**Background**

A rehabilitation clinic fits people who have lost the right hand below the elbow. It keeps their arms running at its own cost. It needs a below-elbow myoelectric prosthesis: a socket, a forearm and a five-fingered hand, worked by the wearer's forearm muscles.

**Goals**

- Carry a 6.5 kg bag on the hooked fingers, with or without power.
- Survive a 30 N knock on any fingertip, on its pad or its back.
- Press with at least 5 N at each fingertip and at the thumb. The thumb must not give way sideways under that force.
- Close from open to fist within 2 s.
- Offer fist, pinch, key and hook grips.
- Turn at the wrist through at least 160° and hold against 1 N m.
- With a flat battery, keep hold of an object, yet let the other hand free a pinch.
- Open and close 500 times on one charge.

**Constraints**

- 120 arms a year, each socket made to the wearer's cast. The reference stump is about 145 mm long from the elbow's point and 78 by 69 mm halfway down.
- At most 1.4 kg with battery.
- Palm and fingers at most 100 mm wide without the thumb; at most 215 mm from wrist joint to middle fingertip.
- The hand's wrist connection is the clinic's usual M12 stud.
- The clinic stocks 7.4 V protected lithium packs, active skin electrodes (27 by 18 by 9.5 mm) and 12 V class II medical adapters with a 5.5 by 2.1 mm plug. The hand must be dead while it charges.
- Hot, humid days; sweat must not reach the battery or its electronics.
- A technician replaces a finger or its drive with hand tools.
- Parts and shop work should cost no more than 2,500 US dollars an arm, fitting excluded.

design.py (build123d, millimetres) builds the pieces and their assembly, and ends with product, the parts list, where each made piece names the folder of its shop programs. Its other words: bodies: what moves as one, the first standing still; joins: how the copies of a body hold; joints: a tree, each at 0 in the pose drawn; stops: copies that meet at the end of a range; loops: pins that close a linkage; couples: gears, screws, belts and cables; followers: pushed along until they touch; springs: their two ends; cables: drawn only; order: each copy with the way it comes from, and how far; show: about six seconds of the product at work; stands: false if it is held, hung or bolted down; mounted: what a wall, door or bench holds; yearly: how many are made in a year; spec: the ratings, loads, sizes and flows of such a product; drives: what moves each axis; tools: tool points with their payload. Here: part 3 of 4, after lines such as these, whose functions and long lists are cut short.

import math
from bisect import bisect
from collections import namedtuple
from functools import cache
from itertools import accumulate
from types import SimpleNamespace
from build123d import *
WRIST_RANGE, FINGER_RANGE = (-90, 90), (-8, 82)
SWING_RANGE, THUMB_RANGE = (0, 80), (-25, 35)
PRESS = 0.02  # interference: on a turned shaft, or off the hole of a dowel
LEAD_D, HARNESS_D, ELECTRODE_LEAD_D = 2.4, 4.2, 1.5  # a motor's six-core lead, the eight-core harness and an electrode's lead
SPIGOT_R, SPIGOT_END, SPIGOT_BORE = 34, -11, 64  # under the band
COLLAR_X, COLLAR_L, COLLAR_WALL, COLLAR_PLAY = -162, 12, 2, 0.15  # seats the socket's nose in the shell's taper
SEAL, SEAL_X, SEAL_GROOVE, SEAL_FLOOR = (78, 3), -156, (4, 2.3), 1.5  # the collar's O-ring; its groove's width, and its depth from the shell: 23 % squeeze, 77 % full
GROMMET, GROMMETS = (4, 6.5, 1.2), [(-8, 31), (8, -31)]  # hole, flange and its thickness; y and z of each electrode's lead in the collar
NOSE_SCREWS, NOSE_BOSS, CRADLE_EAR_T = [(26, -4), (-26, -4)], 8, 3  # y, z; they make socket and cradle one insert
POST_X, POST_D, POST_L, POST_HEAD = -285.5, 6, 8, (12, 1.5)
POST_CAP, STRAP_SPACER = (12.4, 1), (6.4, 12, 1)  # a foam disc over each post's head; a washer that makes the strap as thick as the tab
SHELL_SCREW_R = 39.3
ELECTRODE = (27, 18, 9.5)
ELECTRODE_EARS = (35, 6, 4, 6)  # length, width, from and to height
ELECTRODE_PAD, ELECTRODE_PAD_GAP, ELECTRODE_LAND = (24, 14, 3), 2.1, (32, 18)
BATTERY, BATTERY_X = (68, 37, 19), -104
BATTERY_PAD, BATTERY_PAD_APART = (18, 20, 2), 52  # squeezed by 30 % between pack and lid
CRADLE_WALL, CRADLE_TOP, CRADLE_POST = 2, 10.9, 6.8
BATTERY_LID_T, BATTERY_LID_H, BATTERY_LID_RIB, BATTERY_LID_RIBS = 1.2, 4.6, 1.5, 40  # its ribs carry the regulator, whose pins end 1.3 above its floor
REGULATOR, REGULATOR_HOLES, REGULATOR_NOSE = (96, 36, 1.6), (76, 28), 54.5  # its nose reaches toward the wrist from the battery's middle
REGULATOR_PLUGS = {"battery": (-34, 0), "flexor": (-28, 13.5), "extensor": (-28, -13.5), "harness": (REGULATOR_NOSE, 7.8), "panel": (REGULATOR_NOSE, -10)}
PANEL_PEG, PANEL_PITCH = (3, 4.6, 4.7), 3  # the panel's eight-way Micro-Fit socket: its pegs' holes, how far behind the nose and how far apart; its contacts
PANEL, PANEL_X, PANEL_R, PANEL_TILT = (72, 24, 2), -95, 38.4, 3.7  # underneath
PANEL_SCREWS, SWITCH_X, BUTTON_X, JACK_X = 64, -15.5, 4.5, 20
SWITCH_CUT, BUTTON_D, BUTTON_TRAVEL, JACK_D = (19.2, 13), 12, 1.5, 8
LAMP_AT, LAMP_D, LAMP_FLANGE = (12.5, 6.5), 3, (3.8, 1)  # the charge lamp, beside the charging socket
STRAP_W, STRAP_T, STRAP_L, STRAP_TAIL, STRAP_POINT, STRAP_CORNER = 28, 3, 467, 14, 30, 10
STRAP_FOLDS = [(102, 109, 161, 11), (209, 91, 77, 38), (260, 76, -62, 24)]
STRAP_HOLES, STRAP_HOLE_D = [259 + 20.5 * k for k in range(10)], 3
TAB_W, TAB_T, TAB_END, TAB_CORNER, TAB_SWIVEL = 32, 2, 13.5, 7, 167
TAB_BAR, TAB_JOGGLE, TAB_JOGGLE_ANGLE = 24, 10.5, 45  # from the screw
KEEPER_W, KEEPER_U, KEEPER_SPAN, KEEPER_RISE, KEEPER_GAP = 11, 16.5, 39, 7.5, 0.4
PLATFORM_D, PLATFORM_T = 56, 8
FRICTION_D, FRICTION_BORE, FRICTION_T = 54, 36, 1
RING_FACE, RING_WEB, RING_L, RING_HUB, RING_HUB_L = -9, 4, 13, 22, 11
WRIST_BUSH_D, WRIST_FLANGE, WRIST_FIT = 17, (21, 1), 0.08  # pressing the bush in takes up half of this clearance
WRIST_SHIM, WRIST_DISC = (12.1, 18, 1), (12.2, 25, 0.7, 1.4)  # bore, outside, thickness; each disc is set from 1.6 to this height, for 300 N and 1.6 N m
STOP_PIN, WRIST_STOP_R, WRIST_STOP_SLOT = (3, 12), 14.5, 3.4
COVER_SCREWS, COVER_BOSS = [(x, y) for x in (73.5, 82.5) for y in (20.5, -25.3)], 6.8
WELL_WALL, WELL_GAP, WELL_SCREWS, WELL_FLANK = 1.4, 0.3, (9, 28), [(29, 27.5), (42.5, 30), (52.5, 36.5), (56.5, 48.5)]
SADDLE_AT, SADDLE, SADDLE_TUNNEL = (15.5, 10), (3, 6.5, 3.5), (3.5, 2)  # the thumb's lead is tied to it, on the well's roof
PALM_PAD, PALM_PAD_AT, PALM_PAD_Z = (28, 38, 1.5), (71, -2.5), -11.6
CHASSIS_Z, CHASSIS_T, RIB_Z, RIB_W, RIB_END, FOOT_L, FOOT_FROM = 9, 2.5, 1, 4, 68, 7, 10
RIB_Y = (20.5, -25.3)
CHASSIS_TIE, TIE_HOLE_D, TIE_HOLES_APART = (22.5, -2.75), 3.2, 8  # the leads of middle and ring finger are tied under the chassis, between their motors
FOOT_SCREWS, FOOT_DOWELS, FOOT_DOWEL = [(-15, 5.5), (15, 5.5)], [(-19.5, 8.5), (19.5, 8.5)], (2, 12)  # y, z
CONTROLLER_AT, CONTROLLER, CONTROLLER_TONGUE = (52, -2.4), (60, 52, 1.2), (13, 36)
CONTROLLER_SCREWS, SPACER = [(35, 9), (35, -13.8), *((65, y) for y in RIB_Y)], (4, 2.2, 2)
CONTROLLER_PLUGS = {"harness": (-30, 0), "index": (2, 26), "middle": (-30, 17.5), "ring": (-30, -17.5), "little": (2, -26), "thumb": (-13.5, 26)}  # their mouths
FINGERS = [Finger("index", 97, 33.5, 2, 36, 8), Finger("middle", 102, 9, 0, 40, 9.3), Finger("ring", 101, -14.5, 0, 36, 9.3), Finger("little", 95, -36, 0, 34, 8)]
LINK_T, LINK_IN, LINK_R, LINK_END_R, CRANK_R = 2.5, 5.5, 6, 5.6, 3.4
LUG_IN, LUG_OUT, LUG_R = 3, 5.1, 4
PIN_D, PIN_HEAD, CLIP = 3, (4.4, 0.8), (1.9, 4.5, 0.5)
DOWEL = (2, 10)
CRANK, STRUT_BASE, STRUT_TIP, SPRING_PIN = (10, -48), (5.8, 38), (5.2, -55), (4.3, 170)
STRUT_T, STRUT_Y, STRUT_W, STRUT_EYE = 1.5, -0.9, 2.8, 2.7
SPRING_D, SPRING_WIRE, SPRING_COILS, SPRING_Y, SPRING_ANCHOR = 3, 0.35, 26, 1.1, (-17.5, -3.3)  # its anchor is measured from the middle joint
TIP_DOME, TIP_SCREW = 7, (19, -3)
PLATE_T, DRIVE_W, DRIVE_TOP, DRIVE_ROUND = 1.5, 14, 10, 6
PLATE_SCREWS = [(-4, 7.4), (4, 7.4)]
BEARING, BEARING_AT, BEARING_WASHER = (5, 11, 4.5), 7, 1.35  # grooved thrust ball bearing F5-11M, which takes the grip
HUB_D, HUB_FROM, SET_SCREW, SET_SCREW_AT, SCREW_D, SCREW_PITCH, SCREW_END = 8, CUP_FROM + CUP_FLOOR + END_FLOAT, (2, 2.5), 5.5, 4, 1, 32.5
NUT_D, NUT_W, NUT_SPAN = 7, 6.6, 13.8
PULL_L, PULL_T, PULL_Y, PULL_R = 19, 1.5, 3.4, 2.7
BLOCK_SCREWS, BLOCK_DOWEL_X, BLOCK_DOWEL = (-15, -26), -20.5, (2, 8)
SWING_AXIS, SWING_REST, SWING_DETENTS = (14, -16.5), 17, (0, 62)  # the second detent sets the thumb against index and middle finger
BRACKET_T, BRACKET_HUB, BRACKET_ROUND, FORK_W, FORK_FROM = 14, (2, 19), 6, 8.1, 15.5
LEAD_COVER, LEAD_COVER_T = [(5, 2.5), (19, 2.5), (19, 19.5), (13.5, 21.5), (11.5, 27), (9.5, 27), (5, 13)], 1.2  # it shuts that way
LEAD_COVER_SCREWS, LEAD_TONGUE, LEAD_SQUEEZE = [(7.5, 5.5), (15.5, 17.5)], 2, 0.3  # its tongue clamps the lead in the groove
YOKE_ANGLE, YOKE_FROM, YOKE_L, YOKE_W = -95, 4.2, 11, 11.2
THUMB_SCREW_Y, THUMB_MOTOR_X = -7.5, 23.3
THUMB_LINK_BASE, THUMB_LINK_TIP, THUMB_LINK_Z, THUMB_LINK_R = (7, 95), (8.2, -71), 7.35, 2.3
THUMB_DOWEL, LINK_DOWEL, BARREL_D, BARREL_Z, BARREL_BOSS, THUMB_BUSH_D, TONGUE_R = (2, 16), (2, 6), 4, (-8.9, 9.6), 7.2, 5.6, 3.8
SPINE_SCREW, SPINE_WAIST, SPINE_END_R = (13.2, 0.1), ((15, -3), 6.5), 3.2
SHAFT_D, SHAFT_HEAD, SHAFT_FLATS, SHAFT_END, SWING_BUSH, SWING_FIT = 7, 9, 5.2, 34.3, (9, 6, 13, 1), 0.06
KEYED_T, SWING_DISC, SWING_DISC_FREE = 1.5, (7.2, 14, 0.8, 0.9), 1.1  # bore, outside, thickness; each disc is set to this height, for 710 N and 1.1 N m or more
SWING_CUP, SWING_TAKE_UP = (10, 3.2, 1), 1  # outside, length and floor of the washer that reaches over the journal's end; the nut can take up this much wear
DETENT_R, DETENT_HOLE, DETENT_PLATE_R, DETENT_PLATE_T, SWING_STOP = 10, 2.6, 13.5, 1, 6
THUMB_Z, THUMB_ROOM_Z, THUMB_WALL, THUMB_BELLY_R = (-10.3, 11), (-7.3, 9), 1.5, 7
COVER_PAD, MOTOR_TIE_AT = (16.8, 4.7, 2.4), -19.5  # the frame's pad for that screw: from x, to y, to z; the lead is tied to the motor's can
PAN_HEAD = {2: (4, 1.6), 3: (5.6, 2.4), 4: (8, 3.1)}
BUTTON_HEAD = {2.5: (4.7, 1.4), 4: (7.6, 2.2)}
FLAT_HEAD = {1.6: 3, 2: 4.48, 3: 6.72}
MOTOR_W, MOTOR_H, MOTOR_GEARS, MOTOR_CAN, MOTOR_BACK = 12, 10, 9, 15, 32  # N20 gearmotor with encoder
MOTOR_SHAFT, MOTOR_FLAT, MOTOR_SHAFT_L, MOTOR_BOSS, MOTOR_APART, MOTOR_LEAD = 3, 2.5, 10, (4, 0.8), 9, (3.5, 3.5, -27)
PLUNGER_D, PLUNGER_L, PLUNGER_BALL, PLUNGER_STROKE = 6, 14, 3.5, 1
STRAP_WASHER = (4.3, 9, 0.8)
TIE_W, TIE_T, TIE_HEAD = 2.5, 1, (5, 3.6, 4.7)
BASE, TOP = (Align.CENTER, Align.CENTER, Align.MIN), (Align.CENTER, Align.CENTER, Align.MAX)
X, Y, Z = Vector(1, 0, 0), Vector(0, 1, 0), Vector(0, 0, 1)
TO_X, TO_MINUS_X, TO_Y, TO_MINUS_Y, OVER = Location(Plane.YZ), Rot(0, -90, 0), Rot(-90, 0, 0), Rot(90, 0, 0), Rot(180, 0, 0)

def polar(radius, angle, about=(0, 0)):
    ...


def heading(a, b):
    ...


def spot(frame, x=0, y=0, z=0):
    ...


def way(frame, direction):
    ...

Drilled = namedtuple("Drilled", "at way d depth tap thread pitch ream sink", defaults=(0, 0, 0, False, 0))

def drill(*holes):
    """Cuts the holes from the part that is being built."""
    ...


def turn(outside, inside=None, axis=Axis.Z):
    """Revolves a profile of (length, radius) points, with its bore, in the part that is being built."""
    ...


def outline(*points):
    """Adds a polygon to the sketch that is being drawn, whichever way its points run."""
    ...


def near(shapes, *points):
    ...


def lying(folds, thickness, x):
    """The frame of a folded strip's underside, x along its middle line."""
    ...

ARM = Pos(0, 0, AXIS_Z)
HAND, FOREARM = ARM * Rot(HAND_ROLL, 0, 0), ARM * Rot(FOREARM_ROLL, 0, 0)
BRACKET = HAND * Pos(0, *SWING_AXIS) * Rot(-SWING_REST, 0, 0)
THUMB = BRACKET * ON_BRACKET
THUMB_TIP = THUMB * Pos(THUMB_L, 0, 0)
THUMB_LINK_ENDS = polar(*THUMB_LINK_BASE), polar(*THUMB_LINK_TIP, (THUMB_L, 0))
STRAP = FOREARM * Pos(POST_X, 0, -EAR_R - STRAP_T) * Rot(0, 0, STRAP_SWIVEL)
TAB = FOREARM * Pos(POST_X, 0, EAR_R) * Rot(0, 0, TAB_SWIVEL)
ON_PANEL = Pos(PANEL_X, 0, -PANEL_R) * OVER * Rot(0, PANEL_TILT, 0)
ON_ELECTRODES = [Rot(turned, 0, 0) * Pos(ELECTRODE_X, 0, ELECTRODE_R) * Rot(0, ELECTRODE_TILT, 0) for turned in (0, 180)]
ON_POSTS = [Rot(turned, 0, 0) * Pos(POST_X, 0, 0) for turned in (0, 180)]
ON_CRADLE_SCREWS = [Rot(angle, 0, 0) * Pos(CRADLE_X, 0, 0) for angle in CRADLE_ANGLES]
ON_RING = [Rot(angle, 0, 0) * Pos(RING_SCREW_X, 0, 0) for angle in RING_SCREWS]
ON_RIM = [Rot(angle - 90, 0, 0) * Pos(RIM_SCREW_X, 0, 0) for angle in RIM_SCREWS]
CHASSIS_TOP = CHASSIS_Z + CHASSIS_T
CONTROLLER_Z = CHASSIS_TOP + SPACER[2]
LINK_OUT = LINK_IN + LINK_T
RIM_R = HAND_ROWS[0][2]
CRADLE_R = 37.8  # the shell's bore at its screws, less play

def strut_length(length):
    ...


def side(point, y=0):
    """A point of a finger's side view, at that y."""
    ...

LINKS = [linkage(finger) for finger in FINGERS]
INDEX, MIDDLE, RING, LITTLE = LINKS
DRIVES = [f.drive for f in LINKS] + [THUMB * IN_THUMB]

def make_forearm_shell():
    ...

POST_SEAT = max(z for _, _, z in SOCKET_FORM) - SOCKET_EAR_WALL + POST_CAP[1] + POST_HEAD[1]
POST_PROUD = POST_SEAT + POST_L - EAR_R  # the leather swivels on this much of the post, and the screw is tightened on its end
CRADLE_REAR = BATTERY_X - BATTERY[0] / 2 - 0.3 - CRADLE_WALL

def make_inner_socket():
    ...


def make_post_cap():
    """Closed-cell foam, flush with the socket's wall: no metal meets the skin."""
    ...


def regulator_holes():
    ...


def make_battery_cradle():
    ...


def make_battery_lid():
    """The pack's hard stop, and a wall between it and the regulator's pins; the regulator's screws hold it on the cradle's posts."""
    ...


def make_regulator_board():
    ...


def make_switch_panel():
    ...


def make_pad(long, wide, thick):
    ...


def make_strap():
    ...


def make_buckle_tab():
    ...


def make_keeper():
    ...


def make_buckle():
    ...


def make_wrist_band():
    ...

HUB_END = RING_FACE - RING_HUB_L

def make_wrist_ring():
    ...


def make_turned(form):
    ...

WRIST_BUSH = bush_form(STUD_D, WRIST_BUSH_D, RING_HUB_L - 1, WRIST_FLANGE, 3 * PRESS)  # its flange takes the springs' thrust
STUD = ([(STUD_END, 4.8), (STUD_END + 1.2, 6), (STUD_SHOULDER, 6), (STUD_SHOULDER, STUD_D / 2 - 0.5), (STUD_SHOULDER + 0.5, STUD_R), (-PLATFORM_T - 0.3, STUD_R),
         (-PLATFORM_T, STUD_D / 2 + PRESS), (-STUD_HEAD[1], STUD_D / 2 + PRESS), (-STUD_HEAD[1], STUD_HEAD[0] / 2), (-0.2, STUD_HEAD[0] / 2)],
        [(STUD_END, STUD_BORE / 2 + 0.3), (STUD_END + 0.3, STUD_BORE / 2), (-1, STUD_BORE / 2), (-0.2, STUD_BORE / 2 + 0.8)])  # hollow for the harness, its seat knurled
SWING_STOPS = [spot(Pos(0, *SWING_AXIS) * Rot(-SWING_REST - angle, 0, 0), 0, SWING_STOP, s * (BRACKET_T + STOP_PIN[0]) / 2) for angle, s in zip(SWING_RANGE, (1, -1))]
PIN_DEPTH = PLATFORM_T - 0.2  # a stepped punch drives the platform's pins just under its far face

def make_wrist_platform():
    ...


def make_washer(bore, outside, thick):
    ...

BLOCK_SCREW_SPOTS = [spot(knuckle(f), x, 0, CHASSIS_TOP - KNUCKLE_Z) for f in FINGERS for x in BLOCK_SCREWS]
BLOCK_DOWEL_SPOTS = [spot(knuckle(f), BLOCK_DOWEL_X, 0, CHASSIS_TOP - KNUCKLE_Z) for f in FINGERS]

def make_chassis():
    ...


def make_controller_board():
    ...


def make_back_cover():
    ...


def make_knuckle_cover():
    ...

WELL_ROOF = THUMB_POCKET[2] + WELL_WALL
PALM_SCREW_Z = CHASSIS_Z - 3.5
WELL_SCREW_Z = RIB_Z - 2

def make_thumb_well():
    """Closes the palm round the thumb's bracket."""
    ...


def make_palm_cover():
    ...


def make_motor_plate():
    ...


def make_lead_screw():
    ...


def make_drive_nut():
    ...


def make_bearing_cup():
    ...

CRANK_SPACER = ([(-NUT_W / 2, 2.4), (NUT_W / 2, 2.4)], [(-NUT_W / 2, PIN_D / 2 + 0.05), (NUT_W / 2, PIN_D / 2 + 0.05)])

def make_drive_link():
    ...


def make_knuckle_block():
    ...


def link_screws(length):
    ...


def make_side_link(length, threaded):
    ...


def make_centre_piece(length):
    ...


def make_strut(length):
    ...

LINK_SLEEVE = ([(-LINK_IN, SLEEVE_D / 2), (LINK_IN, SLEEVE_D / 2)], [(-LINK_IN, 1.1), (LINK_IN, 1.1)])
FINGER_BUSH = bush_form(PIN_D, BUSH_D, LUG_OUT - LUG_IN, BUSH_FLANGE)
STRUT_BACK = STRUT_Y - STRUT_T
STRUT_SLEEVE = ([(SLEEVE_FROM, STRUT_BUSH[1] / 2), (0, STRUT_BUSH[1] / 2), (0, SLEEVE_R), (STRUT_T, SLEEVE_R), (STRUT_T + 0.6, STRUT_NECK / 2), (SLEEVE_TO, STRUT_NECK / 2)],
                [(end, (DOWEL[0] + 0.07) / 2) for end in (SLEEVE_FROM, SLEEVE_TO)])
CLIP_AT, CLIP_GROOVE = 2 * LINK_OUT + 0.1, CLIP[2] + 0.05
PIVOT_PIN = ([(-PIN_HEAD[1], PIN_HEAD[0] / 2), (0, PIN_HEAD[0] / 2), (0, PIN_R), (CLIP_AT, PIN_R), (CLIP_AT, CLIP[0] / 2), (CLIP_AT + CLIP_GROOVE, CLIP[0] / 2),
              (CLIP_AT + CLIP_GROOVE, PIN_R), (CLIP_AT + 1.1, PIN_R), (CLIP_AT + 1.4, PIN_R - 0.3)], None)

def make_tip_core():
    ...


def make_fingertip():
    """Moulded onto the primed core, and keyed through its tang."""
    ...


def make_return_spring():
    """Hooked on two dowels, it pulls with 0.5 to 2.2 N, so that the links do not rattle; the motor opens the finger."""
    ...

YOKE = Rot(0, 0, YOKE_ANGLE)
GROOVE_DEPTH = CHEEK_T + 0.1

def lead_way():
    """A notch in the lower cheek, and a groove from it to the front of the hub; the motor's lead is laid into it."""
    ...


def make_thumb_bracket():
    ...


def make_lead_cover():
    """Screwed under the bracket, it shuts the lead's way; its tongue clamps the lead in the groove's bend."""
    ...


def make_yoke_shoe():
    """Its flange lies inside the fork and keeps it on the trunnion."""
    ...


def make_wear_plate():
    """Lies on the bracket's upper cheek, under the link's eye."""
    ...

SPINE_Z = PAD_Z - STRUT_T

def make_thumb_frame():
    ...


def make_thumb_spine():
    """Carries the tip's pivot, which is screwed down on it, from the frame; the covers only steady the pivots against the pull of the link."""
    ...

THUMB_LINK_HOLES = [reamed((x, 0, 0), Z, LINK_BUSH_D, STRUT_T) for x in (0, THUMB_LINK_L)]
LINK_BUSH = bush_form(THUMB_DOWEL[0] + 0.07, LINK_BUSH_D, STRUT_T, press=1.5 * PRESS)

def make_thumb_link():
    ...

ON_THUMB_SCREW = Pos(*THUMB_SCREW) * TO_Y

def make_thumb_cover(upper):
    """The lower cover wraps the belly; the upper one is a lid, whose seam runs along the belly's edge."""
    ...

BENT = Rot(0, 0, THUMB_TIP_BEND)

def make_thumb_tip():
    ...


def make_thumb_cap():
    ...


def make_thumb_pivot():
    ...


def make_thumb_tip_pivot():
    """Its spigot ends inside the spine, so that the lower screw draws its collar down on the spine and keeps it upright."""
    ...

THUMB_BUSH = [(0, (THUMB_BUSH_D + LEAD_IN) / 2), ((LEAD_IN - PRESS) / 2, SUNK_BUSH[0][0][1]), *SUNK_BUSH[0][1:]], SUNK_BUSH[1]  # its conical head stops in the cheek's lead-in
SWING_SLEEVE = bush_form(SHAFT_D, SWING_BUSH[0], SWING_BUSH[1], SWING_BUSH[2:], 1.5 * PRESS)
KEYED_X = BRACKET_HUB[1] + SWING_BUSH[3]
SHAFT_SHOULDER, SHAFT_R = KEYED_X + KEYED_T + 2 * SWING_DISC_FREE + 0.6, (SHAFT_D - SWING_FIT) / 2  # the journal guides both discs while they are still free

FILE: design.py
SHAFT_THREAD, FLATS_FROM = SHAFT_SHOULDER + 1.2, KEYED_X - SWING_TAKE_UP
SHAFT = [(0.2 - PLATFORM_T, SHAFT_HEAD / 2), (0.2 - PLATFORM_T + (SHAFT_HEAD - SHAFT_D) / 2 - PRESS / 2, (SHAFT_D + PRESS) / 2), (-0.6, (SHAFT_D + PRESS) / 2), (-0.3, SHAFT_R),
         (SHAFT_SHOULDER - 0.3, SHAFT_R), (SHAFT_SHOULDER, SHAFT_R - 0.3), (SHAFT_SHOULDER, 2.5), (SHAFT_END - 0.6, 2.5), (SHAFT_END, 1.9)]  # its seat knurled


def make_thumb_shaft():
    with BuildPart() as shaft:
        turn(SHAFT)
        with Locations([(0, s * (SHAFT_FLATS + SHAFT_D) / 2, FLATS_FROM) for s in (-1, 1)]):  # flats for the keyed washer
            Box(SHAFT_D, SHAFT_D, SHAFT_END, align=BASE, mode=Mode.SUBTRACT)
    return shaft.part


SWING_CUP_FLOOR, SWING_CUP_BORE = SWING_CUP[1] - SWING_CUP[2], SHAFT_D / 2 + 0.05
SWING_WASHER = ([(0, SWING_CUP[0] / 2), (SWING_CUP[1], SWING_CUP[0] / 2)],
                [(0, SWING_CUP_BORE + 0.2), (0.2, SWING_CUP_BORE), (SWING_CUP_FLOOR, SWING_CUP_BORE), (SWING_CUP_FLOOR, 2.65), (SWING_CUP[1], 2.65)])


def make_keyed_washer():
    """The front friction face of the swing; it keeps the bracket from turning the nut."""
    with BuildPart() as washer:
        with BuildSketch() as bore:
            Circle(SHAFT_D / 2 + 0.05)
            Rectangle(2 * SHAFT_D, SHAFT_FLATS + 0.1, mode=Mode.INTERSECT)
        Cylinder(SWING_BUSH[2] / 2, KEYED_T, align=BASE)
        extrude(bore.sketch, KEYED_T, mode=Mode.SUBTRACT)
    return washer.part


def make_detent_plate():
    """The rear friction face of the swing, and the track of its ball; it lies between the two stop pins, and cannot turn."""
    pin = SWING_STOP, (BRACKET_T + STOP_PIN[0]) / 2
    beyond = heading((0, 0), pin) - math.degrees(math.asin((STOP_PIN[0] / 2 + 0.05) / math.hypot(*pin)))
    first, last = beyond - SWING_RANGE[0], -beyond - SWING_RANGE[1]
    with BuildPart() as plate:
        with BuildSketch() as flat:
            outline((0, 0), *(polar(2 * DETENT_PLATE_R, first + (last - first) * k / 3) for k in range(4)))
            Circle(DETENT_PLATE_R, mode=Mode.INTERSECT)
            fillet(near(flat.vertices(), polar(DETENT_PLATE_R, first), polar(DETENT_PLATE_R, last)), 1.5)
            Circle(SWING_BUSH[2] / 2)
            Circle(SHAFT_D / 2 + 0.05, mode=Mode.SUBTRACT)
            with Locations([polar(DETENT_R, -angle) for angle in SWING_DETENTS]):
                Circle(DETENT_HOLE / 2, mode=Mode.SUBTRACT)
        extrude(amount=DETENT_PLATE_T)
    return plate.part


# ======== Bought parts

def shank(d, length):
    return [(-length, d / 2 - 0.12 * d), (0.12 * d - length, d / 2)]


def hex_socket(z, flats, depth):
    with BuildSketch(Plane.XY.offset(z)) as socket:
        RegularPolygon(flats / 2, 6, major_radius=False)
    extrude(socket.sketch, -depth, mode=Mode.SUBTRACT)


def cross_recess(z, d):
    with Locations((0, 0, z)):
        for turned in (0, 90):
            Box(1.1 * d, 0.22 * d, 0.45 * d, rotation=(0, 0, turned), align=TOP, mode=Mode.SUBTRACT)


def make_pan_screw(d, length):
    head, high = PAN_HEAD[d]
    with BuildPart() as screw:
        turn([*shank(d, length), (0, d / 2), (0, head / 2), (0.45 * high, head / 2), (0.8 * high, 0.42 * head), (high, 0.28 * head)])
        cross_recess(high, d)
    return screw.part


def make_button_screw(d, length):
    head, high = BUTTON_HEAD[d]
    with BuildPart() as screw:
        turn([*shank(d, length), (0, d / 2), (0, head / 2), (0.2 * high, head / 2), (0.65 * high, 0.38 * head), (high, 0.22 * head)])
        hex_socket(high, 0.6 * d, 0.6 * high)
    return screw.part


def make_cap_screw(d, length):
    with BuildPart() as screw:
        turn([*shank(d, length), (0, d / 2), (0, 0.95 * d), (0.9 * d, 0.95 * d), (d, 0.87 * d)])
        hex_socket(d, 0.75 * d, 0.55 * d)
    return screw.part


def make_flat_screw(d, length):
    head = FLAT_HEAD[d]
    with BuildPart() as screw:
        turn([*shank(d, length), ((d - head) / 2, d / 2), (0, head / 2)])
        hex_socket(0, 0.6 * d, 0.4 * d)
    return screw.part


def make_set_screw(d, length):
    with BuildPart() as screw:
        turn([*shank(d, length), (0, d / 2)])
        hex_socket(0, 0.45 * d, 0.58 * d)
    return screw.part


def make_nut(d, flats, high, collar=0):
    with BuildPart() as nut:
        with BuildSketch():
            RegularPolygon(flats / 2, 6, major_radius=False)
        extrude(amount=high)
        if collar:
            with Locations((0, 0, high)):
                Cone(0.47 * flats, 0.4 * flats, collar, align=BASE)
        Hole(d / 2)
    return nut.part


def make_disc_spring(bore, outside, thick, high):
    """As fitted; its outer edge stands on z = 0."""
    return make_turned(([(0, outside / 2), (thick, outside / 2)], [(high - thick, bore / 2), (high, bore / 2)]))


def make_thrust_race():
    """The housing washer of a thrust bearing, with its ring of caged balls"""
    bore, outside, high = BEARING
    return make_turned(([(BEARING_WASHER, outside / 2 - 0.3), (high - BEARING_WASHER, outside / 2 - 0.3), (high - BEARING_WASHER, outside / 2), (high, outside / 2)],
                        [(BEARING_WASHER, bore / 2 + 0.1), (high, bore / 2 + 0.1)]))


def make_dowel(d, length):
    return make_turned(([(0, 0.4 * d), (0.1 * d, d / 2), (length - 0.1 * d, d / 2), (length, 0.4 * d)], None))


def make_insert(d, length):
    return make_turned(([(-length, d / 2 + 0.5), (0, d / 2 + 0.5)], [(-length, d / 2), (0, d / 2)]))


def make_clip():
    groove, outside, thick = CLIP
    with BuildPart() as clip:
        with BuildSketch():
            Circle(outside / 2)
            Circle(groove / 2, mode=Mode.SUBTRACT)
            Polygon((0, -0.4 * groove), (outside, -groove), (outside, groove), (0, 0.4 * groove), align=None, mode=Mode.SUBTRACT)
        extrude(amount=thick)
    return clip.part


def make_screw_post():
    with BuildPart() as post:
        turn([(-POST_L, POST_D / 2 - 0.3), (0.3 - POST_L, POST_D / 2), (0, POST_D / 2), (0, POST_HEAD[0] / 2), (0.6, POST_HEAD[0] / 2), (POST_HEAD[1], POST_HEAD[0] / 2 - 1.5)])
        Hole(2)
        with Locations((0, 0, POST_HEAD[1])):
            Box(POST_HEAD[0], 1.2, 0.8, align=TOP, mode=Mode.SUBTRACT)
    return post.part


def make_o_ring(bore, cord):
    with BuildPart() as ring:
        Torus((bore + cord) / 2, cord / 2)
    return ring.part


def make_grommet():
    """As fitted in the collar's web, and stretched round its lead."""
    hole, flange, thick = GROMMET
    start, end = -thick, COLLAR_WALL + thick
    return make_turned(([(start, hole / 2), (-thick / 3, flange / 2), (0, flange / 2), (0, hole / 2 + 0.15), (COLLAR_WALL, hole / 2 + 0.15), (COLLAR_WALL, flange / 2),
                         (COLLAR_WALL + thick / 3, flange / 2), (end, hole / 2)], [(start, ELECTRODE_LEAD_D / 2), (end, ELECTRODE_LEAD_D / 2)]))


def make_cable_tie(wide, high, corner):
    """Drawn shut round a bundle of that section, with its head on +y and its tail cut off"""
    with BuildPart() as tie:
        with BuildSketch():
            RectangleRounded(wide + 2 * TIE_T, high + 2 * TIE_T, corner + TIE_T)
            RectangleRounded(wide, high, corner, mode=Mode.SUBTRACT)
        extrude(amount=TIE_W / 2, both=True)
        with Locations((0, (high + TIE_HEAD[1]) / 2, 0)):
            Box(*TIE_HEAD)
    return tie.part


def make_charge_lamp():
    flange, thick = LAMP_FLANGE
    with BuildPart() as lamp:
        turn([(0, flange / 2), (thick, flange / 2), (thick, LAMP_D / 2), (5.2, LAMP_D / 2)])
        fillet(lamp.edges().sort_by(Axis.Z)[-1], LAMP_D / 2 - 0.1)
        with GridLocations(2.5, 0, 2, 1):  # legs
            Box(0.5, 0.5, 4, align=TOP)
    return lamp.part

def make_gearmotor():
    end = -MOTOR_GEARS - MOTOR_CAN
    with BuildPart() as motor:
        Box(MOTOR_W, MOTOR_H, 1.5, align=TOP)  # front plate
        with Locations((0, 0, 1 - MOTOR_GEARS)):
            Box(MOTOR_W, MOTOR_H, 1, align=TOP)
        with Locations((MOTOR_W / 2 - 1.1, 1.1 - MOTOR_H / 2, -0.5), (1.1 - MOTOR_W / 2, MOTOR_H / 2 - 1.1, -0.5)):
            Cylinder(1, MOTOR_GEARS - 1, align=TOP)  # posts between the plates
        with Locations((-1.8, -1.8, 0.8 - MOTOR_GEARS)):
            Cylinder(2.9, 3.2, align=BASE)  # a middle gear
        Cylinder(MOTOR_BOSS[0] / 2, MOTOR_BOSS[1], align=BASE)
        Cylinder(MOTOR_SHAFT / 2 + 0.03, 4, mode=Mode.SUBTRACT)
        with GridLocations(MOTOR_APART, 0, 2, 1):
            Cylinder(0.8, 4, mode=Mode.SUBTRACT)
        with BuildSketch(Plane.XY.offset(-MOTOR_GEARS)):
            Circle(MOTOR_W / 2)
            Rectangle(MOTOR_W + 1, MOTOR_H, mode=Mode.INTERSECT)
        extrude(amount=-MOTOR_CAN)
        with Locations((0, 0, end)):
            Cylinder(2.5, 1, align=TOP)  # rear bearing
            with GridLocations(8, 0, 2, 1):
                Box(0.4, 1.8, 3, align=TOP)  # terminals
        with Locations((0, 0, end - 2)):
            Box(MOTOR_W, MOTOR_H, 1, align=TOP)  # encoder board
            Cylinder(0.5, 4, align=TOP)
        with Locations((0, 0, -MOTOR_BACK)):
            Cylinder(3.8, 3, align=BASE)  # encoder magnet
    return motor.part


def make_gearmotor_shaft():
    with BuildPart() as shaft:
        with Locations((0, 0, -4.5)):
            Cylinder(MOTOR_SHAFT / 2, MOTOR_SHAFT_L + 4.5, align=BASE)
            Cylinder(3.6, 2.8, align=BASE)  # last gear
        with Locations((0, MOTOR_FLAT - MOTOR_SHAFT / 2, MOTOR_BOSS[1] + 0.2)):
            Box(MOTOR_SHAFT, MOTOR_SHAFT, MOTOR_SHAFT_L, align=(Align.CENTER, Align.MIN, Align.MIN), mode=Mode.SUBTRACT)
    return shaft.part


def make_plunger():
    r = PLUNGER_BALL / 2
    lip = 0.12 * r
    mouth = math.sqrt(r * r - (r - PLUNGER_STROKE - lip) ** 2) + 0.02
    with BuildPart() as plunger:
        Cylinder(PLUNGER_D / 2, PLUNGER_L, align=TOP)
        chamfer(plunger.edges().filter_by(GeomType.CIRCLE), 0.08 * PLUNGER_D)
        drill(Drilled((0, 0, 0), -Z, 2 * mouth, lip), Drilled((0, 0, -lip), -Z, PLUNGER_BALL + 0.1, 0.6 * PLUNGER_L))
        with Locations((0, 0, -PLUNGER_L)):
            Box(2 * PLUNGER_D, 0.8, 0.9, align=BASE, mode=Mode.SUBTRACT)
    return plunger.part


def make_plunger_ball():
    with BuildPart() as ball:
        with Locations((0, 0, PLUNGER_STROKE - PLUNGER_BALL / 2)):
            Sphere(PLUNGER_BALL / 2)
    return ball.part


def make_battery():
    with BuildPart() as pack:
        Box(*BATTERY)
        fillet(pack.edges().filter_by(Axis.X), 6)
    return pack.part


def make_electrode():
    long, wide, low, high = ELECTRODE_EARS
    with BuildPart() as electrode:
        with BuildSketch():
            RectangleRounded(*ELECTRODE[:2], 3)
        extrude(amount=ELECTRODE[2])
        with Locations((0, 0, low)):
            Box(long, wide, high - low, align=BASE)
        with GridLocations(9, 0, 3, 1):  # skin contacts
            Box(4.5, 12, 0.6, align=TOP)
    return electrode.part


def make_rocker_switch():
    with BuildPart() as switch:
        Box(21, 15, 2, align=BASE)
        Box(19, 12.7, 11, align=TOP)
        with BuildSketch(Plane.XZ):
            Polygon((-8.3, 2), (8.3, 2), (8.3, 5.1), (0, 3.1), (-8.3, 3.1), align=None)
        extrude(amount=5, both=True)
        with Locations((-3.5, 0, -11), (3.5, 0, -11)):
            Box(0.8, 4.8, 6.1, align=TOP)
    return switch.part


def make_button_body():
    with BuildPart() as barrel:
        turn([(-18, BUTTON_D / 2 - 1), (-12, BUTTON_D / 2 - 1), (-12, BUTTON_D / 2), (0, BUTTON_D / 2), (0, 7), (0.7, 7), (1.5, 6.2)])
        with Locations((-2.5, 0, -18), (2.5, 0, -18)):  # solder tabs
            Box(0.5, 2.2, 5, align=TOP)
        drill(Drilled((-3, 0, -21), X, 1.2, 6), Drilled((0, 0, 1.5), -Z, 9.2, 2.6 + BUTTON_TRAVEL))
    return barrel.part


def make_button():
    with BuildPart() as button:
        with Locations((0, 0, -1)):
            Cylinder(4.5, 2.8, align=BASE)
        fillet(button.edges().sort_by(Axis.Z)[-1], 0.25)
    return button.part


def make_button_nut():
    with BuildPart() as nut:
        with BuildSketch(Plane.XY.offset(-PANEL[2])):
            RegularPolygon(7, 6, major_radius=False)
            Circle(BUTTON_D / 2 + 0.04, mode=Mode.SUBTRACT)
        extrude(amount=-3)
    return nut.part


def make_charging_socket():
    with BuildPart() as socket:
        turn([(-13, 3.25), (-8, 3.25), (-8, JACK_D / 2), (0, JACK_D / 2), (0, 5), (2, 5)])
        drill(Drilled((0, 0, 2), -Z, 5.6, 10))
        with Locations((0, 0, -8)):
            Cylinder(1, 9, align=BASE)
    return socket.part


# ======== Assembly

ON_STRAP = lying(STRAP_FOLDS, STRAP_T, STRAP_HOLES[1])
ON_STUD = HAND * Pos(HUB_END - WRIST_FLANGE[1], 0, 0) * TO_MINUS_X
ON_SHAFT = BRACKET * Pos(KEYED_X, 0, 0) * TO_X
ON_CRADLE = FOREARM * Pos(BATTERY_X, 0, CRADLE_TOP)
ON_REGULATOR = ON_CRADLE * Pos(0, 0, BATTERY_LID_H)
ON_POST_ENDS = TAB * Pos(0, 0, POST_PROUD), STRAP * Pos(0, 0, STRAP_T - POST_PROUD) * OVER
ON_GROMMETS = [FOREARM * Pos(COLLAR_X, y, z) * TO_X for y, z in GROMMETS]
ON_CONTROLLER = HAND * Pos(*CONTROLLER_AT, CONTROLLER_Z)
PANEL_FACE = FOREARM * ON_PANEL
ON_BUTTON = PANEL_FACE * Pos(BUTTON_X, 0, 0) * Rot(0, 0, 90)
ON_LAMP = PANEL_FACE * Pos(*LAMP_AT, -PANEL[2] - LAMP_FLANGE[1])
UNDER_BRACKET = BRACKET * Pos(0, 0, -BRACKET_T / 2)
SADDLE_TOP = WELL_ROOF + SADDLE[2]
FINGER_BUNDLE, SADDLE_BUNDLE, MOTOR_BUNDLE = (6, CHASSIS_T + LEAD_D, 0.5), (SADDLE[0], SADDLE[2] - SADDLE_TUNNEL[1] + LEAD_D, 0.1), (MOTOR_W, MOTOR_H + LEAD_D, 3.2)
THUMB_NUT = THUMB * Pos(THUMB_SCREW_Y / math.tan(math.radians(YOKE_ANGLE)), THUMB_SCREW_Y, 0)
THUMB_LINK = THUMB * Pos(*THUMB_LINK_ENDS[0], THUMB_LINK_Z) * Rot(0, 0, heading(*THUMB_LINK_ENDS))
THUMB_SHOES = THUMB_NUT * YOKE
BALL_DIP = (PLUNGER_BALL - math.sqrt(PLUNGER_BALL ** 2 - DETENT_HOLE ** 2)) / 2
PLUNGER = BRACKET * Pos(DETENT_PLATE_T + PLUNGER_STROKE - BALL_DIP, DETENT_R, 0) * TO_MINUS_X
ON_NOSE = [FOREARM * Pos(CRADLE_REAR, y, z) * TO_X for y, z in NOSE_SCREWS]
FINGER_PINS = [f.link * side(at) for f in LINKS for at in ((0, 0), polar(*CRANK), (f.length, 0))]
FINGER_DOWELS = [place for f in LINKS for place in (f.strut, f.tip * side(polar(*STRUT_TIP)), f.tip * side(polar(*SPRING_PIN)))]
BOTH_LUGS = Pos(0, LUG_OUT, 0) * TO_MINUS_Y, Pos(0, -LUG_OUT, 0) * TO_Y
THUMB_SIDE, FAR_SIDE = Pos(0, LINK_OUT, 0) * TO_MINUS_Y, Pos(0, -LINK_IN, 0) * TO_MINUS_Y
STRUT_SIDE = Pos(0, STRUT_Y, 0) * TO_MINUS_Y
FLAT_DOWN = Rot(0, 0, 180)  # a motor's shaft stands with its flat toward the key hole

if __name__ == "__main__":
    side_link = {(f.length, threaded): make_side_link(f.length, threaded) for f in (INDEX, MIDDLE, LITTLE) for threaded in (False, True)}
    centre_piece = {f.length: make_centre_piece(f.length) for f in (INDEX, MIDDLE, LITTLE)}
    strut = {f.length: make_strut(f.length) for f in (INDEX, MIDDLE, LITTLE)}
    block, core, fingertip, spring = make_knuckle_block(), make_tip_core(), make_fingertip(), make_return_spring()
    finger_bush, strut_sleeve, pivot_pin, crank_spacer, link_sleeve = (make_turned(form) for form in (FINGER_BUSH, STRUT_SLEEVE, PIVOT_PIN, CRANK_SPACER, LINK_SLEEVE))
    drive_link, drive_nut, lead_screw, motor_plate, bearing_cup = make_drive_link(), make_drive_nut(), make_lead_screw(), make_motor_plate(), make_bearing_cup()
    motor, motor_shaft, clip, dowel, set_screw = make_gearmotor(), make_gearmotor_shaft(), make_clip(), make_dowel(*DOWEL), make_set_screw(*SET_SCREW)
    shaft_washer, thrust_race, yoke_shoe = make_washer(BEARING[0], BEARING[1] - 0.2, BEARING_WASHER), make_thrust_race(), make_yoke_shoe()
    wrist_shim, wrist_disc, swing_disc = make_washer(*WRIST_SHIM), make_disc_spring(*WRIST_DISC), make_disc_spring(*SWING_DISC)
    block_dowel, foot_dowel, nose_insert, nose_screw = make_dowel(*BLOCK_DOWEL), make_dowel(*FOOT_DOWEL), make_insert(3, 5), make_pan_screw(3, 8)
    motor_screw, plate_screw, flat_screw, foot_screw = make_flat_screw(1.6, 3), make_cap_screw(2, 6), make_flat_screw(2, 6), make_flat_screw(3, 14)
    pan_screw = {length: make_pan_screw(2, length) for length in (4, 6, 10, 16)}
    small_insert, large_insert, spacer, stop_pin = make_insert(2, 4), make_insert(4, 5), make_washer(SPACER[1], SPACER[0], SPACER[2]), make_dowel(*STOP_PIN)
    thumb_bush, swing_bush = make_turned(THUMB_BUSH), make_turned(SWING_SLEEVE)
    pivot_screw, shell_screw, post, strap_washer = make_button_screw(2.5, 5), make_button_screw(4, 8), make_screw_post(), make_washer(*STRAP_WASHER)
    electrode, electrode_pad, battery_pad = make_electrode(), make_pad(*ELECTRODE_PAD), make_pad(*BATTERY_PAD)
    post_cap, post_screw, grommet, link_bush = make_post_cap(), make_pan_screw(4, 6), make_grommet(), make_turned(LINK_BUSH)

    assembly = Compound(children=[
        FOREARM * make_forearm_shell(),  # Forearm shell-1
        FOREARM * make_inner_socket(),  # Inner socket-1
        FOREARM * Pos(SEAL_X, 0, 0) * TO_X * make_o_ring(*SEAL),  # Collar seal-1
        *[place * grommet for place in ON_GROMMETS],  # Lead grommet
        *[FOREARM * place * electrode for place in ON_ELECTRODES],  # Electrode
        *[FOREARM * place * Pos(0, 0, ELECTRODE[2]) * electrode_pad for place in ON_ELECTRODES],  # Electrode pad
        *[FOREARM * place * Pos(0, 0, POST_SEAT) * OVER * post for place in ON_POSTS],  # Screw post
        *[FOREARM * place * Pos(0, 0, POST_SEAT - POST_HEAD[1]) * OVER * post_cap for place in ON_POSTS],  # Post cap
        TAB * make_buckle_tab(),  # Buckle tab-1
        TAB * Pos(KEEPER_U, 0, TAB_T) * Rot(0, 0, 90) * make_keeper(),  # Keeper-1
        TAB * Pos(TAB_BAR, 0, 2 * TAB_T) * make_buckle(),  # Buckle-1
        STRAP * make_strap(),  # Strap-1
        ON_POST_ENDS[1] * OVER * make_washer(*STRAP_SPACER),  # Strap spacer-1
        *[place * strap_washer for place in ON_POST_ENDS],  # Strap washer
        ON_POST_ENDS[0] * Pos(0, 0, STRAP_WASHER[2]) * post_screw,  # Tab screw-1
        ON_POST_ENDS[1] * Pos(0, 0, STRAP_WASHER[2]) * post_screw,  # Strap screw-1
        STRAP * ON_STRAP * OVER * make_pan_screw(3, 5),  # Marker screw-1
        STRAP * ON_STRAP * Pos(0, 0, STRAP_T) * make_nut(3, 5.5, 1.5),  # Marker nut-1

        FOREARM * make_battery_cradle(),  # Battery cradle-1
        *[place * nose_insert for place in ON_NOSE],  # Nose insert
        *[place * Pos(0, 0, CRADLE_EAR_T) * nose_screw for place in ON_NOSE],  # Nose screw
        *[FOREARM * place * Pos(0, 0, CRADLE_R) * large_insert for place in ON_CRADLE_SCREWS],  # Cradle insert
        *[FOREARM * place * Pos(0, 0, SHELL_SCREW_R) * shell_screw for place in ON_CRADLE_SCREWS],  # Shell screw
        FOREARM * Pos(BATTERY_X, 0, 0) * make_battery(),  # Battery-1
        *[FOREARM * Pos(BATTERY_X + s * BATTERY_PAD_APART / 2, 0, BATTERY[2] / 2) * battery_pad for s in (-1, 1)],  # Battery pad
        ON_CRADLE * make_battery_lid(),  # Battery lid-1
        ON_REGULATOR * make_regulator_board(),  # Regulator board-1
        *[ON_CRADLE * Pos(x, y) * small_insert for x, y in regulator_holes()],  # Regulator insert
        *[ON_REGULATOR * Pos(x, y, REGULATOR[2]) * pan_screw[10] for x, y in regulator_holes()],  # Regulator screw
        PANEL_FACE * make_switch_panel(),  # Switch panel-1
        *[PANEL_FACE * Pos(s * PANEL_SCREWS / 2, 0, -PANEL[2]) * small_insert for s in (-1, 1)],  # Panel insert
        *[PANEL_FACE * Pos(s * PANEL_SCREWS / 2, 0, 0) * pan_screw[6] for s in (-1, 1)],  # Panel screw
        PANEL_FACE * Pos(SWITCH_X, 0, 0) * make_rocker_switch(),  # Main switch-1
        ON_BUTTON * make_button_body(),  # Button body-1
        ON_BUTTON * make_button(),  # Grip button-1
        ON_BUTTON * make_button_nut(),  # Button nut-1
        PANEL_FACE * Pos(JACK_X, 0, 0) * make_charging_socket(),  # Charging socket-1
        PANEL_FACE * Pos(JACK_X, 0, -PANEL[2]) * OVER * Rot(0, 0, 90) * make_nut(JACK_D, 13, 4),  # Socket nut-1
        ON_LAMP * make_charge_lamp(),  # Charge lamp-1

        HAND * make_wrist_ring(),  # Wrist ring-1
        *[HAND * place * Pos(0, 0, SPIGOT_R - 0.2) * flat_screw for place in ON_RING],  # Ring screw
        HAND * Pos(HUB_END, 0, 0) * TO_X * make_turned(WRIST_BUSH),  # Wrist bush-1
        HAND * Pos(RING_FACE, 0, 0) * TO_X * make_washer(FRICTION_BORE, FRICTION_D, FRICTION_T),  # Friction washer-1
        FOREARM * make_wrist_band(),  # Wrist band-1
        HAND * make_wrist_platform(),  # Wrist platform-1
        HAND * TO_X * make_turned(STUD),  # Wrist stud-1
        *[ON_STUD * Pos(0, 0, z) * wrist_shim for z in (0, WRIST_SHIM[2] + 2 * WRIST_DISC[3])],  # Wrist shim
        *[ON_STUD * Pos(0, 0, WRIST_SHIM[2] + WRIST_DISC[3]) * turned * wrist_disc for turned in (OVER, Rot())],  # Wrist disc spring
        ON_STUD * Pos(0, 0, 2 * (WRIST_SHIM[2] + WRIST_DISC[3])) * make_nut(12, 18, 10.8, 3.6),  # Wrist nut-1
        HAND * Pos(PIN_DEPTH - PLATFORM_T, 0, WRIST_STOP_R) * TO_MINUS_X * stop_pin,  # Wrist stop pin-1
        *[HAND * Pos(at - X * PIN_DEPTH) * TO_X * stop_pin for at in SWING_STOPS],  # Swing stop pin
        *[HAND * Pos(-PIN_DEPTH, y, z) * TO_X * foot_dowel for y, z in FOOT_DOWELS],  # Chassis dowel

        HAND * make_chassis(),  # Chassis-1
        *[HAND * Pos(0.2 - PLATFORM_T, y, z) * TO_MINUS_X * foot_screw for y, z in FOOT_SCREWS],  # Chassis screw
        ON_CONTROLLER * make_controller_board(),  # Controller board-1
        *[HAND * Pos(x, y, CHASSIS_TOP) * spacer for x, y in CONTROLLER_SCREWS],  # Board spacer
        *[HAND * Pos(x, y, CONTROLLER_Z + CONTROLLER[2]) * pan_screw[6] for x, y in CONTROLLER_SCREWS],  # Controller screw
        HAND * Pos(*CHASSIS_TIE, CHASSIS_TOP - FINGER_BUNDLE[1] / 2) * TO_X * Rot(0, 0, 180) * make_cable_tie(*FINGER_BUNDLE),  # Finger lead tie-1
        HAND * Pos(*SADDLE_AT, SADDLE_TOP + LEAD_D - SADDLE_BUNDLE[1] / 2) * TO_MINUS_Y * make_cable_tie(*SADDLE_BUNDLE),  # Thumb lead tie-1
        HAND * make_back_cover(),  # Back cover-1
        HAND * make_knuckle_cover(),  # Knuckle cover-1
        HAND * make_palm_cover(),  # Palm cover-1
        HAND * make_thumb_well(),  # Thumb well-1
        *[HAND * Pos(x, RIB_Y[0], WELL_SCREW_Z) * OVER * pan_screw[6] for x in WELL_SCREWS],  # Well screw
        HAND * Pos(*PALM_PAD_AT, PALM_PAD_Z) * OVER * make_pad(*PALM_PAD),  # Palm pad-1
        *[HAND * Pos(x, y, CHASSIS_TOP) * OVER * small_insert for x, y in COVER_SCREWS],  # Cover insert
        *[HAND * Pos(x, y, PALM_SCREW_Z) * OVER * pan_screw[10] for x, y in COVER_SCREWS],  # Cover screw
        *[HAND * place * Pos(0, 0, RIM_R - 0.2) * flat_screw for place in ON_RIM],  # Rim screw

        *[drive * motor for drive in DRIVES[:4]],  # Finger motor
        *[drive * FLAT_DOWN * motor_shaft for drive in DRIVES[:4]],  # Finger motor shaft
        DRIVES[4] * motor,  # Thumb motor-1
        DRIVES[4] * FLAT_DOWN * motor_shaft,  # Thumb motor shaft-1
        DRIVES[4] * Pos(0, LEAD_D / 2, MOTOR_TIE_AT) * make_cable_tie(*MOTOR_BUNDLE),  # Thumb motor tie-1
        *[drive * motor_plate for drive in DRIVES],  # Motor plate
        *[drive * Pos(s * MOTOR_APART / 2, 0, PLATE_T - 0.1) * motor_screw for drive in DRIVES for s in (-1, 1)],  # Motor screw
        *[drive * Pos(x, y) * OVER * plate_screw for drive in DRIVES for x, y in PLATE_SCREWS],  # Plate screw
        *[drive * lead_screw for drive in DRIVES],  # Lead screw
        *[drive * FLAT_DOWN * Pos(0, MOTOR_FLAT - MOTOR_SHAFT / 2 + SET_SCREW[1], SET_SCREW_AT) * TO_Y * set_screw for drive in DRIVES],  # Set screw
        *[drive * bearing_cup for drive in DRIVES],  # Bearing cup
        *[drive * Pos(0, 0, BEARING_AT) * shaft_washer for drive in DRIVES],  # Bearing shaft washer
        *[drive * Pos(0, 0, BEARING_AT) * thrust_race for drive in DRIVES],  # Bearing race
        *[place * drive_nut for place in [f.nut * TO_Y for f in LINKS] + [THUMB_NUT]],  # Drive nut

        *[f.base * block for f in LINKS],  # Knuckle block
        *[HAND * Pos(at) * flat_screw for at in BLOCK_SCREW_SPOTS],  # Block screw
        *[HAND * Pos(at) * OVER * block_dowel for at in BLOCK_DOWEL_SPOTS],  # Block dowel
        *[f.base * lug * finger_bush for f in LINKS for lug in BOTH_LUGS],  # Knuckle bush
        *[f.pull * Pos(0, y, 0) * TO_MINUS_Y * drive_link for f in LINKS for y in (PULL_Y + PULL_T, -PULL_Y)],  # Drive link
        *[f.link * side(polar(*CRANK)) * TO_Y * crank_spacer for f in LINKS],  # Crank spacer
        *[f.link * THUMB_SIDE * side_link[f.length, False] for f in (INDEX, RING)],  # Side link 36
        MIDDLE.link * THUMB_SIDE * side_link[MIDDLE.length, False],  # Side link 40-1
        LITTLE.link * THUMB_SIDE * side_link[LITTLE.length, False],  # Side link 34-1
        *[f.link * FAR_SIDE * side_link[f.length, True] for f in (INDEX, RING)],  # Tapped link 36
        MIDDLE.link * FAR_SIDE * side_link[MIDDLE.length, True],  # Tapped link 40-1
        LITTLE.link * FAR_SIDE * side_link[LITTLE.length, True],  # Tapped link 34-1
        *[f.link * centre_piece[f.length] for f in (INDEX, RING)],  # Centre piece 36
        MIDDLE.link * centre_piece[MIDDLE.length],  # Centre piece 40-1
        LITTLE.link * centre_piece[LITTLE.length],  # Centre piece 34-1
        *[f.strut * STRUT_SIDE * strut[f.length] for f in (INDEX, RING)],  # Strut 36
        MIDDLE.strut * STRUT_SIDE * strut[MIDDLE.length],  # Strut 40-1
        LITTLE.strut * STRUT_SIDE * strut[LITTLE.length],  # Strut 34-1
        *[f.strut * Pos(x, STRUT_BACK, 0) * TO_Y * strut_sleeve for f in LINKS for x in (0, strut_length(f.length))],  # Strut sleeve
        *[f.link * side(at) * TO_Y * link_sleeve for f in LINKS for at in link_screws(f.length)],  # Link sleeve
        *[f.link * side(at, LINK_OUT) * TO_Y * pan_screw[16] for f in LINKS for at in link_screws(f.length)],  # Link screw
        *[place * THUMB_SIDE * pivot_pin for place in FINGER_PINS],  # Pivot pin
        *[place * THUMB_SIDE * Pos(0, 0, CLIP_AT + 0.02) * clip for place in FINGER_PINS],  # Pin clip
        *[place * Pos(0, DOWEL[1] / 2, 0) * TO_MINUS_Y * dowel for place in FINGER_DOWELS],  # Finger dowel
        *[f.link * side((f.length + SPRING_ANCHOR[0], SPRING_ANCHOR[1]), DOWEL[1] / 2) * TO_MINUS_Y * dowel for f in LINKS],  # Spring anchor
        *[f.spring * TO_X * spring for f in LINKS],  # Return spring
        *[f.tip * core for f in LINKS],  # Tip core
        *[f.tip * lug * finger_bush for f in LINKS for lug in BOTH_LUGS],  # Tip bush
        *[f.tip * fingertip for f in LINKS],  # Fingertip
        *[f.tip * side(TIP_SCREW, LUG_OUT) * TO_Y * plate_screw for f in LINKS],  # Tip screw

        BRACKET * TO_X * make_thumb_shaft(),  # Thumb shaft-1
        BRACKET * TO_X * make_detent_plate(),  # Detent plate-1
        BRACKET * make_thumb_bracket(),  # Thumb bracket-1
        UNDER_BRACKET * make_lead_cover(),  # Lead cover-1
        *[UNDER_BRACKET * Pos(x, y, -LEAD_COVER_T) * OVER * pan_screw[4] for x, y in LEAD_COVER_SCREWS],  # Lead cover screw
        *[BRACKET * Pos(x, 0, 0) * turned * swing_bush for x, turned in zip(BRACKET_HUB, (TO_X, TO_MINUS_X))],  # Swing bush
        ON_SHAFT * make_keyed_washer(),  # Keyed washer-1
        *[ON_SHAFT * Pos(0, 0, KEYED_T + SWING_DISC[3]) * turned * swing_disc for turned in (OVER, Rot())],  # Swing disc spring
        ON_SHAFT * Pos(0, 0, KEYED_T + 2 * SWING_DISC[3]) * make_turned(SWING_WASHER),  # Swing washer-1
        ON_SHAFT * Pos(0, 0, KEYED_T + 2 * SWING_DISC[3] + SWING_CUP[1]) * make_nut(5, 8, 4.7, 1.5),  # Swing nut-1
        PLUNGER * make_plunger(),  # Ball plunger-1
        PLUNGER * make_plunger_ball(),  # Plunger ball-1
        *[THUMB * turned * Pos(0, 0, -BRACKET_T / 2) * thumb_bush for turned in (OVER, Rot())],  # Thumb bush
        *[THUMB_SHOES * turned * Pos(0, 0, NUT_W / 2 + 0.05) * yoke_shoe for turned in (Rot(), OVER)],  # Yoke shoe
        THUMB * Pos(0, 0, BRACKET_T / 2) * make_wear_plate(),  # Wear plate-1
        THUMB * make_thumb_frame(),  # Thumb frame-1
        THUMB * Pos(0, 0, SPINE_Z) * make_thumb_spine(),  # Thumb spine-1
        THUMB * Pos(*SPINE_SCREW, SPINE_Z) * OVER * flat_screw,  # Spine screw-1
        THUMB * make_thumb_pivot(),  # Thumb pivot-1
        THUMB_TIP * make_thumb_tip_pivot(),  # Thumb tip pivot-1

        *[place * face * pivot_screw for place in (THUMB, THUMB_TIP) for face in (Pos(0, 0, THUMB_Z[1]), Pos(0, 0, THUMB_Z[0]) * OVER)],  # Pivot screw
        THUMB * make_thumb_cover(True),  # Upper thumb cover-1
        THUMB * make_thumb_cover(False),  # Lower thumb cover-1
        THUMB * ON_THUMB_SCREW * pan_screw[6],  # Thumb cover screw-1
        THUMB_LINK * make_thumb_link(),  # Thumb link-1
        *[THUMB_LINK * Pos(hole.at) * link_bush for hole in THUMB_LINK_HOLES],  # Link bush
        THUMB * Pos(*THUMB_LINK_ENDS[0], THUMB_LINK_Z + STRUT_T) * OVER * make_dowel(*LINK_DOWEL),  # Link dowel-1
        THUMB * Pos(*THUMB_LINK_ENDS[1], THUMB_LINK_Z + STRUT_T - THUMB_DOWEL[1]) * make_dowel(*THUMB_DOWEL),  # Thumb dowel-1
        THUMB_TIP * make_thumb_tip(),  # Thumb tip-1
        THUMB_TIP * BENT * make_thumb_cap(),  # Thumb cap-1
    ])


# ======== Product

def made(folder, material, finish, **more):
    return {"folder": folder, "material": material, "finish": finish, **more}


def bought(name, **more):
    return {"bought": name, **more}


def hard_dowel(d, length):
    return bought(f"hardened dowel pin {d} m6 x {length}, martensitic stainless steel C1, ISO 8734", finish="stainless steel", material="stainless steel 420, hardened to 50 HRC",
                  grams=round(0.0061 * d * d * length, 2))


def disc_spring(size, grams):
    return bought(f"disc spring DIN 2093 {size}", finish="phosphated, dark grey", material="spring steel 51CrV4", grams=grams)


def copies(name, count, set_number=0):
    """The names of a set of copies."""
    return [f"{name}-{set_number * count + k + 1}" for k in range(count)]


def one(name, number):
    return f"{name}-{number + 1}"


def sized(name, number):
    """A finger's copy of a piece that comes in the fingers' lengths."""
    length = FINGERS[number].length
    return f"{name} {length}-{sum(f.length == length for f in FINGERS[:number + 1])}"


def motor_of(number):
    return (one("Finger motor", number), one("Finger motor shaft", number)) if number < 4 else ("Thumb motor-1", "Thumb motor shaft-1")


def hinge(name, on, moves, frame, axis, **more):
    return {"name": name, "type": "hinge", "on": on, "moves": moves, "at": frame.position, "axis": way(frame, axis), **more}


def put(pieces, frame=ARM, direction=None, travel=0, **more):
    step = {"put": [pieces] if isinstance(pieces, str) else list(pieces), **more}
    return step if direction is None else {**step, "from": way(frame, direction), "travel": travel}


def each(pieces, frames, direction, travel):
    return [put(piece, frame, direction, travel) for piece, frame in zip(pieces, frames)]


def group(name, *steps):
    return {"group": name, "steps": list(steps)}


def run(body, frame, *points):
    return [(body, spot(frame, *point)) for point in points]


def cable(d, finish, *runs):
    """A cable through the points of the runs, each heading from the point before it to the point after."""
    points = [point for part in runs for point in part]
    heads = [(points[min(k + 1, len(points) - 1)][1] - points[max(k - 1, 0)][1]).normalized() for k in range(len(points))]
    return {"d": d, "finish": finish, "through": [[body, at, head] for (body, at), head in zip(points, heads)]}


def controller_plug(name, d=LEAD_D):
    """Into a socket on the controller's edge."""
    x, y = CONTROLLER_PLUGS[name]
    out = -X if x == -CONTROLLER[0] / 2 else Y * math.copysign(1, y)
    return run("hand", ON_CONTROLLER, *(Vector(x, y, CONTROLLER[2] + d / 2) + out * gap for gap in (0, -3)))


def regulator_plug(name, pin=Vector()):
    """Down into a socket on the regulator, that far from its middle."""
    return run("forearm", ON_REGULATOR * Pos(pin), *((*REGULATOR_PLUGS[name], z) for z in (9, 3)))


def nose_plug(name, y, z):
    """Into a socket on the regulator's nose, which faces the wrist."""
    x, middle = REGULATOR_PLUGS[name]
    return run("forearm", ON_REGULATOR, *((x + gap, middle + y, REGULATOR[2] + z) for gap in (1, -3)))


def panel_lead(d, finish, column, row, *start):
    """From a terminal forward under the cradle, up its side, and round into the panel's plug; its columns count from the plug's middle."""
    across, up = PANEL_PITCH * column, PANEL_PITCH * row
    radius = 8 + 2.5 * column
    bend = [(*polar(radius, angle, (-47, REGULATOR_PLUGS["panel"][1] + across - radius)), z + up) for angle, z in ((-60, 14), (-5, 17), (50, 18.8))]
    return cable(d, finish, *start, run("forearm", FOREARM * Pos(-2 * row, -2 * column, row), (-65, -22.5, -14), (-61, -25, -4), (-57, -26, 5), (-51, -26.5, 11)),
                 run("forearm", FOREARM, *bend), nose_plug("panel", across, 2.2 + up))


def motor_lead(n, start, out, *way_up):
    """From the encoder's board, which it leaves sideways, clear of the magnet, up to the controller."""
    return cable(LEAD_D, "black rubber", run("hand", DRIVES[n], start, Vector(start) + 2 * out), run("hand", HAND, *way_up), controller_plug(FINGERS[n].name))


def through_tie(s):
    """Under the chassis, on that side of the tie's middle."""
    return [(CHASSIS_TIE[0] + along, CHASSIS_TIE[1] + s * (LEAD_D / 2 + 0.15), CHASSIS_Z - LEAD_D / 2) for along in (2.5, -2)]


def lead_in_groove():
    groove = lead_way()[1]
    return [groove @ (k / 6) + Z * (GROOVE_DEPTH - (BRACKET_T + LEAD_D) / 2) for k in range(6)]


def through_grommet(n):
    return run("forearm", ON_GROMMETS[n], *((0, 0, z) for z in (-3, -1, COLLAR_WALL + 1, COLLAR_WALL + 3)))


def drive_pieces(n):
    """What stands still in a drive, and what turns."""
    return ([motor_of(n)[0], one("Motor plate", n), *copies("Motor screw", 2, n), *copies("Plate screw", 2, n), one("Bearing cup", n), one("Bearing race", n)],
            [motor_of(n)[1], one("Lead screw", n), one("Set screw", n), one("Bearing shaft washer", n)])


def drive_steps(n):
    """Bearing and lead screw go into their seat and are shut in by the cup; the motor is screwed on behind it. The set screw is then tightened through the key hole."""
    drive, name = DRIVES[n], f"drive {n + 1}"
    return [put([one("Bearing shaft washer", n), one("Bearing race", n)], drive, -Z, 15),
            group(f"{name} screw", put(one("Lead screw", n)), put(one("Set screw", n), drive, -Y, 10)), put(f"@{name} screw", drive, -Z, 35), put(one("Bearing cup", n), drive, -Z, 8),
            group(name, put(motor_of(n)), put(one("Motor plate", n), drive, Z, 15), put(copies("Motor screw", 2, n), drive, Z, 15)),
            put("@" + name, drive, -Z, 12), put(copies("Plate screw", 2, n), drive, -Z, 40)]


def finger_bodies(n):
    name, dowels = FINGERS[n].name, copies("Finger dowel", 3, n)
    return {name: [sized("Side link", n), sized("Tapped link", n), sized("Centre piece", n), *copies("Link screw", 2, n), *copies("Pivot pin", 3, n), *copies("Pin clip", 3, n),
                   *copies("Link sleeve", 2, n), one("Crank spacer", n), one("Spring anchor", n), one("Return spring", n)],
            f"{name} tip": [one("Tip core", n), *copies("Tip bush", 2, n), *dowels[1:], one("Fingertip", n), one("Tip screw", n)],
            f"{name} strut": [sized("Strut", n), *copies("Strut sleeve", 2, n)],
            f"{name} nut": [one("Drive nut", n)], f"{name} drive links": copies("Drive link", 2, n), f"{name} screw": drive_pieces(n)[1]}


def finger_joins(n):
    block, core, dowels = one("Knuckle block", n), one("Tip core", n), copies("Finger dowel", 3, n)
    return [*([piece, block, "press"] for piece in [*copies("Knuckle bush", 2, n), dowels[0], one("Block dowel", n)]), *([piece, core, "press"] for piece in [*copies("Tip bush", 2, n), *dowels[1:]]),
            *([sleeve, sized("Strut", n), "press"] for sleeve in copies("Strut sleeve", 2, n)), [one("Fingertip", n), core, "overmould"]]


def finger_joints(n):
    f = LINKS[n]
    return [hinge(f"{f.name} knuckle", "hand", f.name, f.base, Y, range=FINGER_RANGE), hinge(f"{f.name} middle joint", f.name, f"{f.name} tip", f.tip, Y),
            hinge(f"{f.name} strut", "hand", f"{f.name} strut", f.strut, Y), hinge(f"{f.name} screw", "hand", f"{f.name} screw", f.drive, Z),
            {"name": f"{f.name} nut", "type": "slide", "on": "hand", "moves": f"{f.name} nut", "at": f.nut.position, "axis": way(f.nut, -X)},
            hinge(f"{f.name} drive links", f"{f.name} nut", f"{f.name} drive links", f.nut, Y)]


def finger_loops(n):
    f = LINKS[n]
    return [{"between": [f"{f.name} strut", f"{f.name} tip"], "at": FINGER_DOWELS[3 * n + 1].position, "axis": way(f.base, Y)},
            {"between": [f"{f.name} drive links", f.name], "at": FINGER_PINS[3 * n + 1].position, "axis": way(f.base, Y)}]
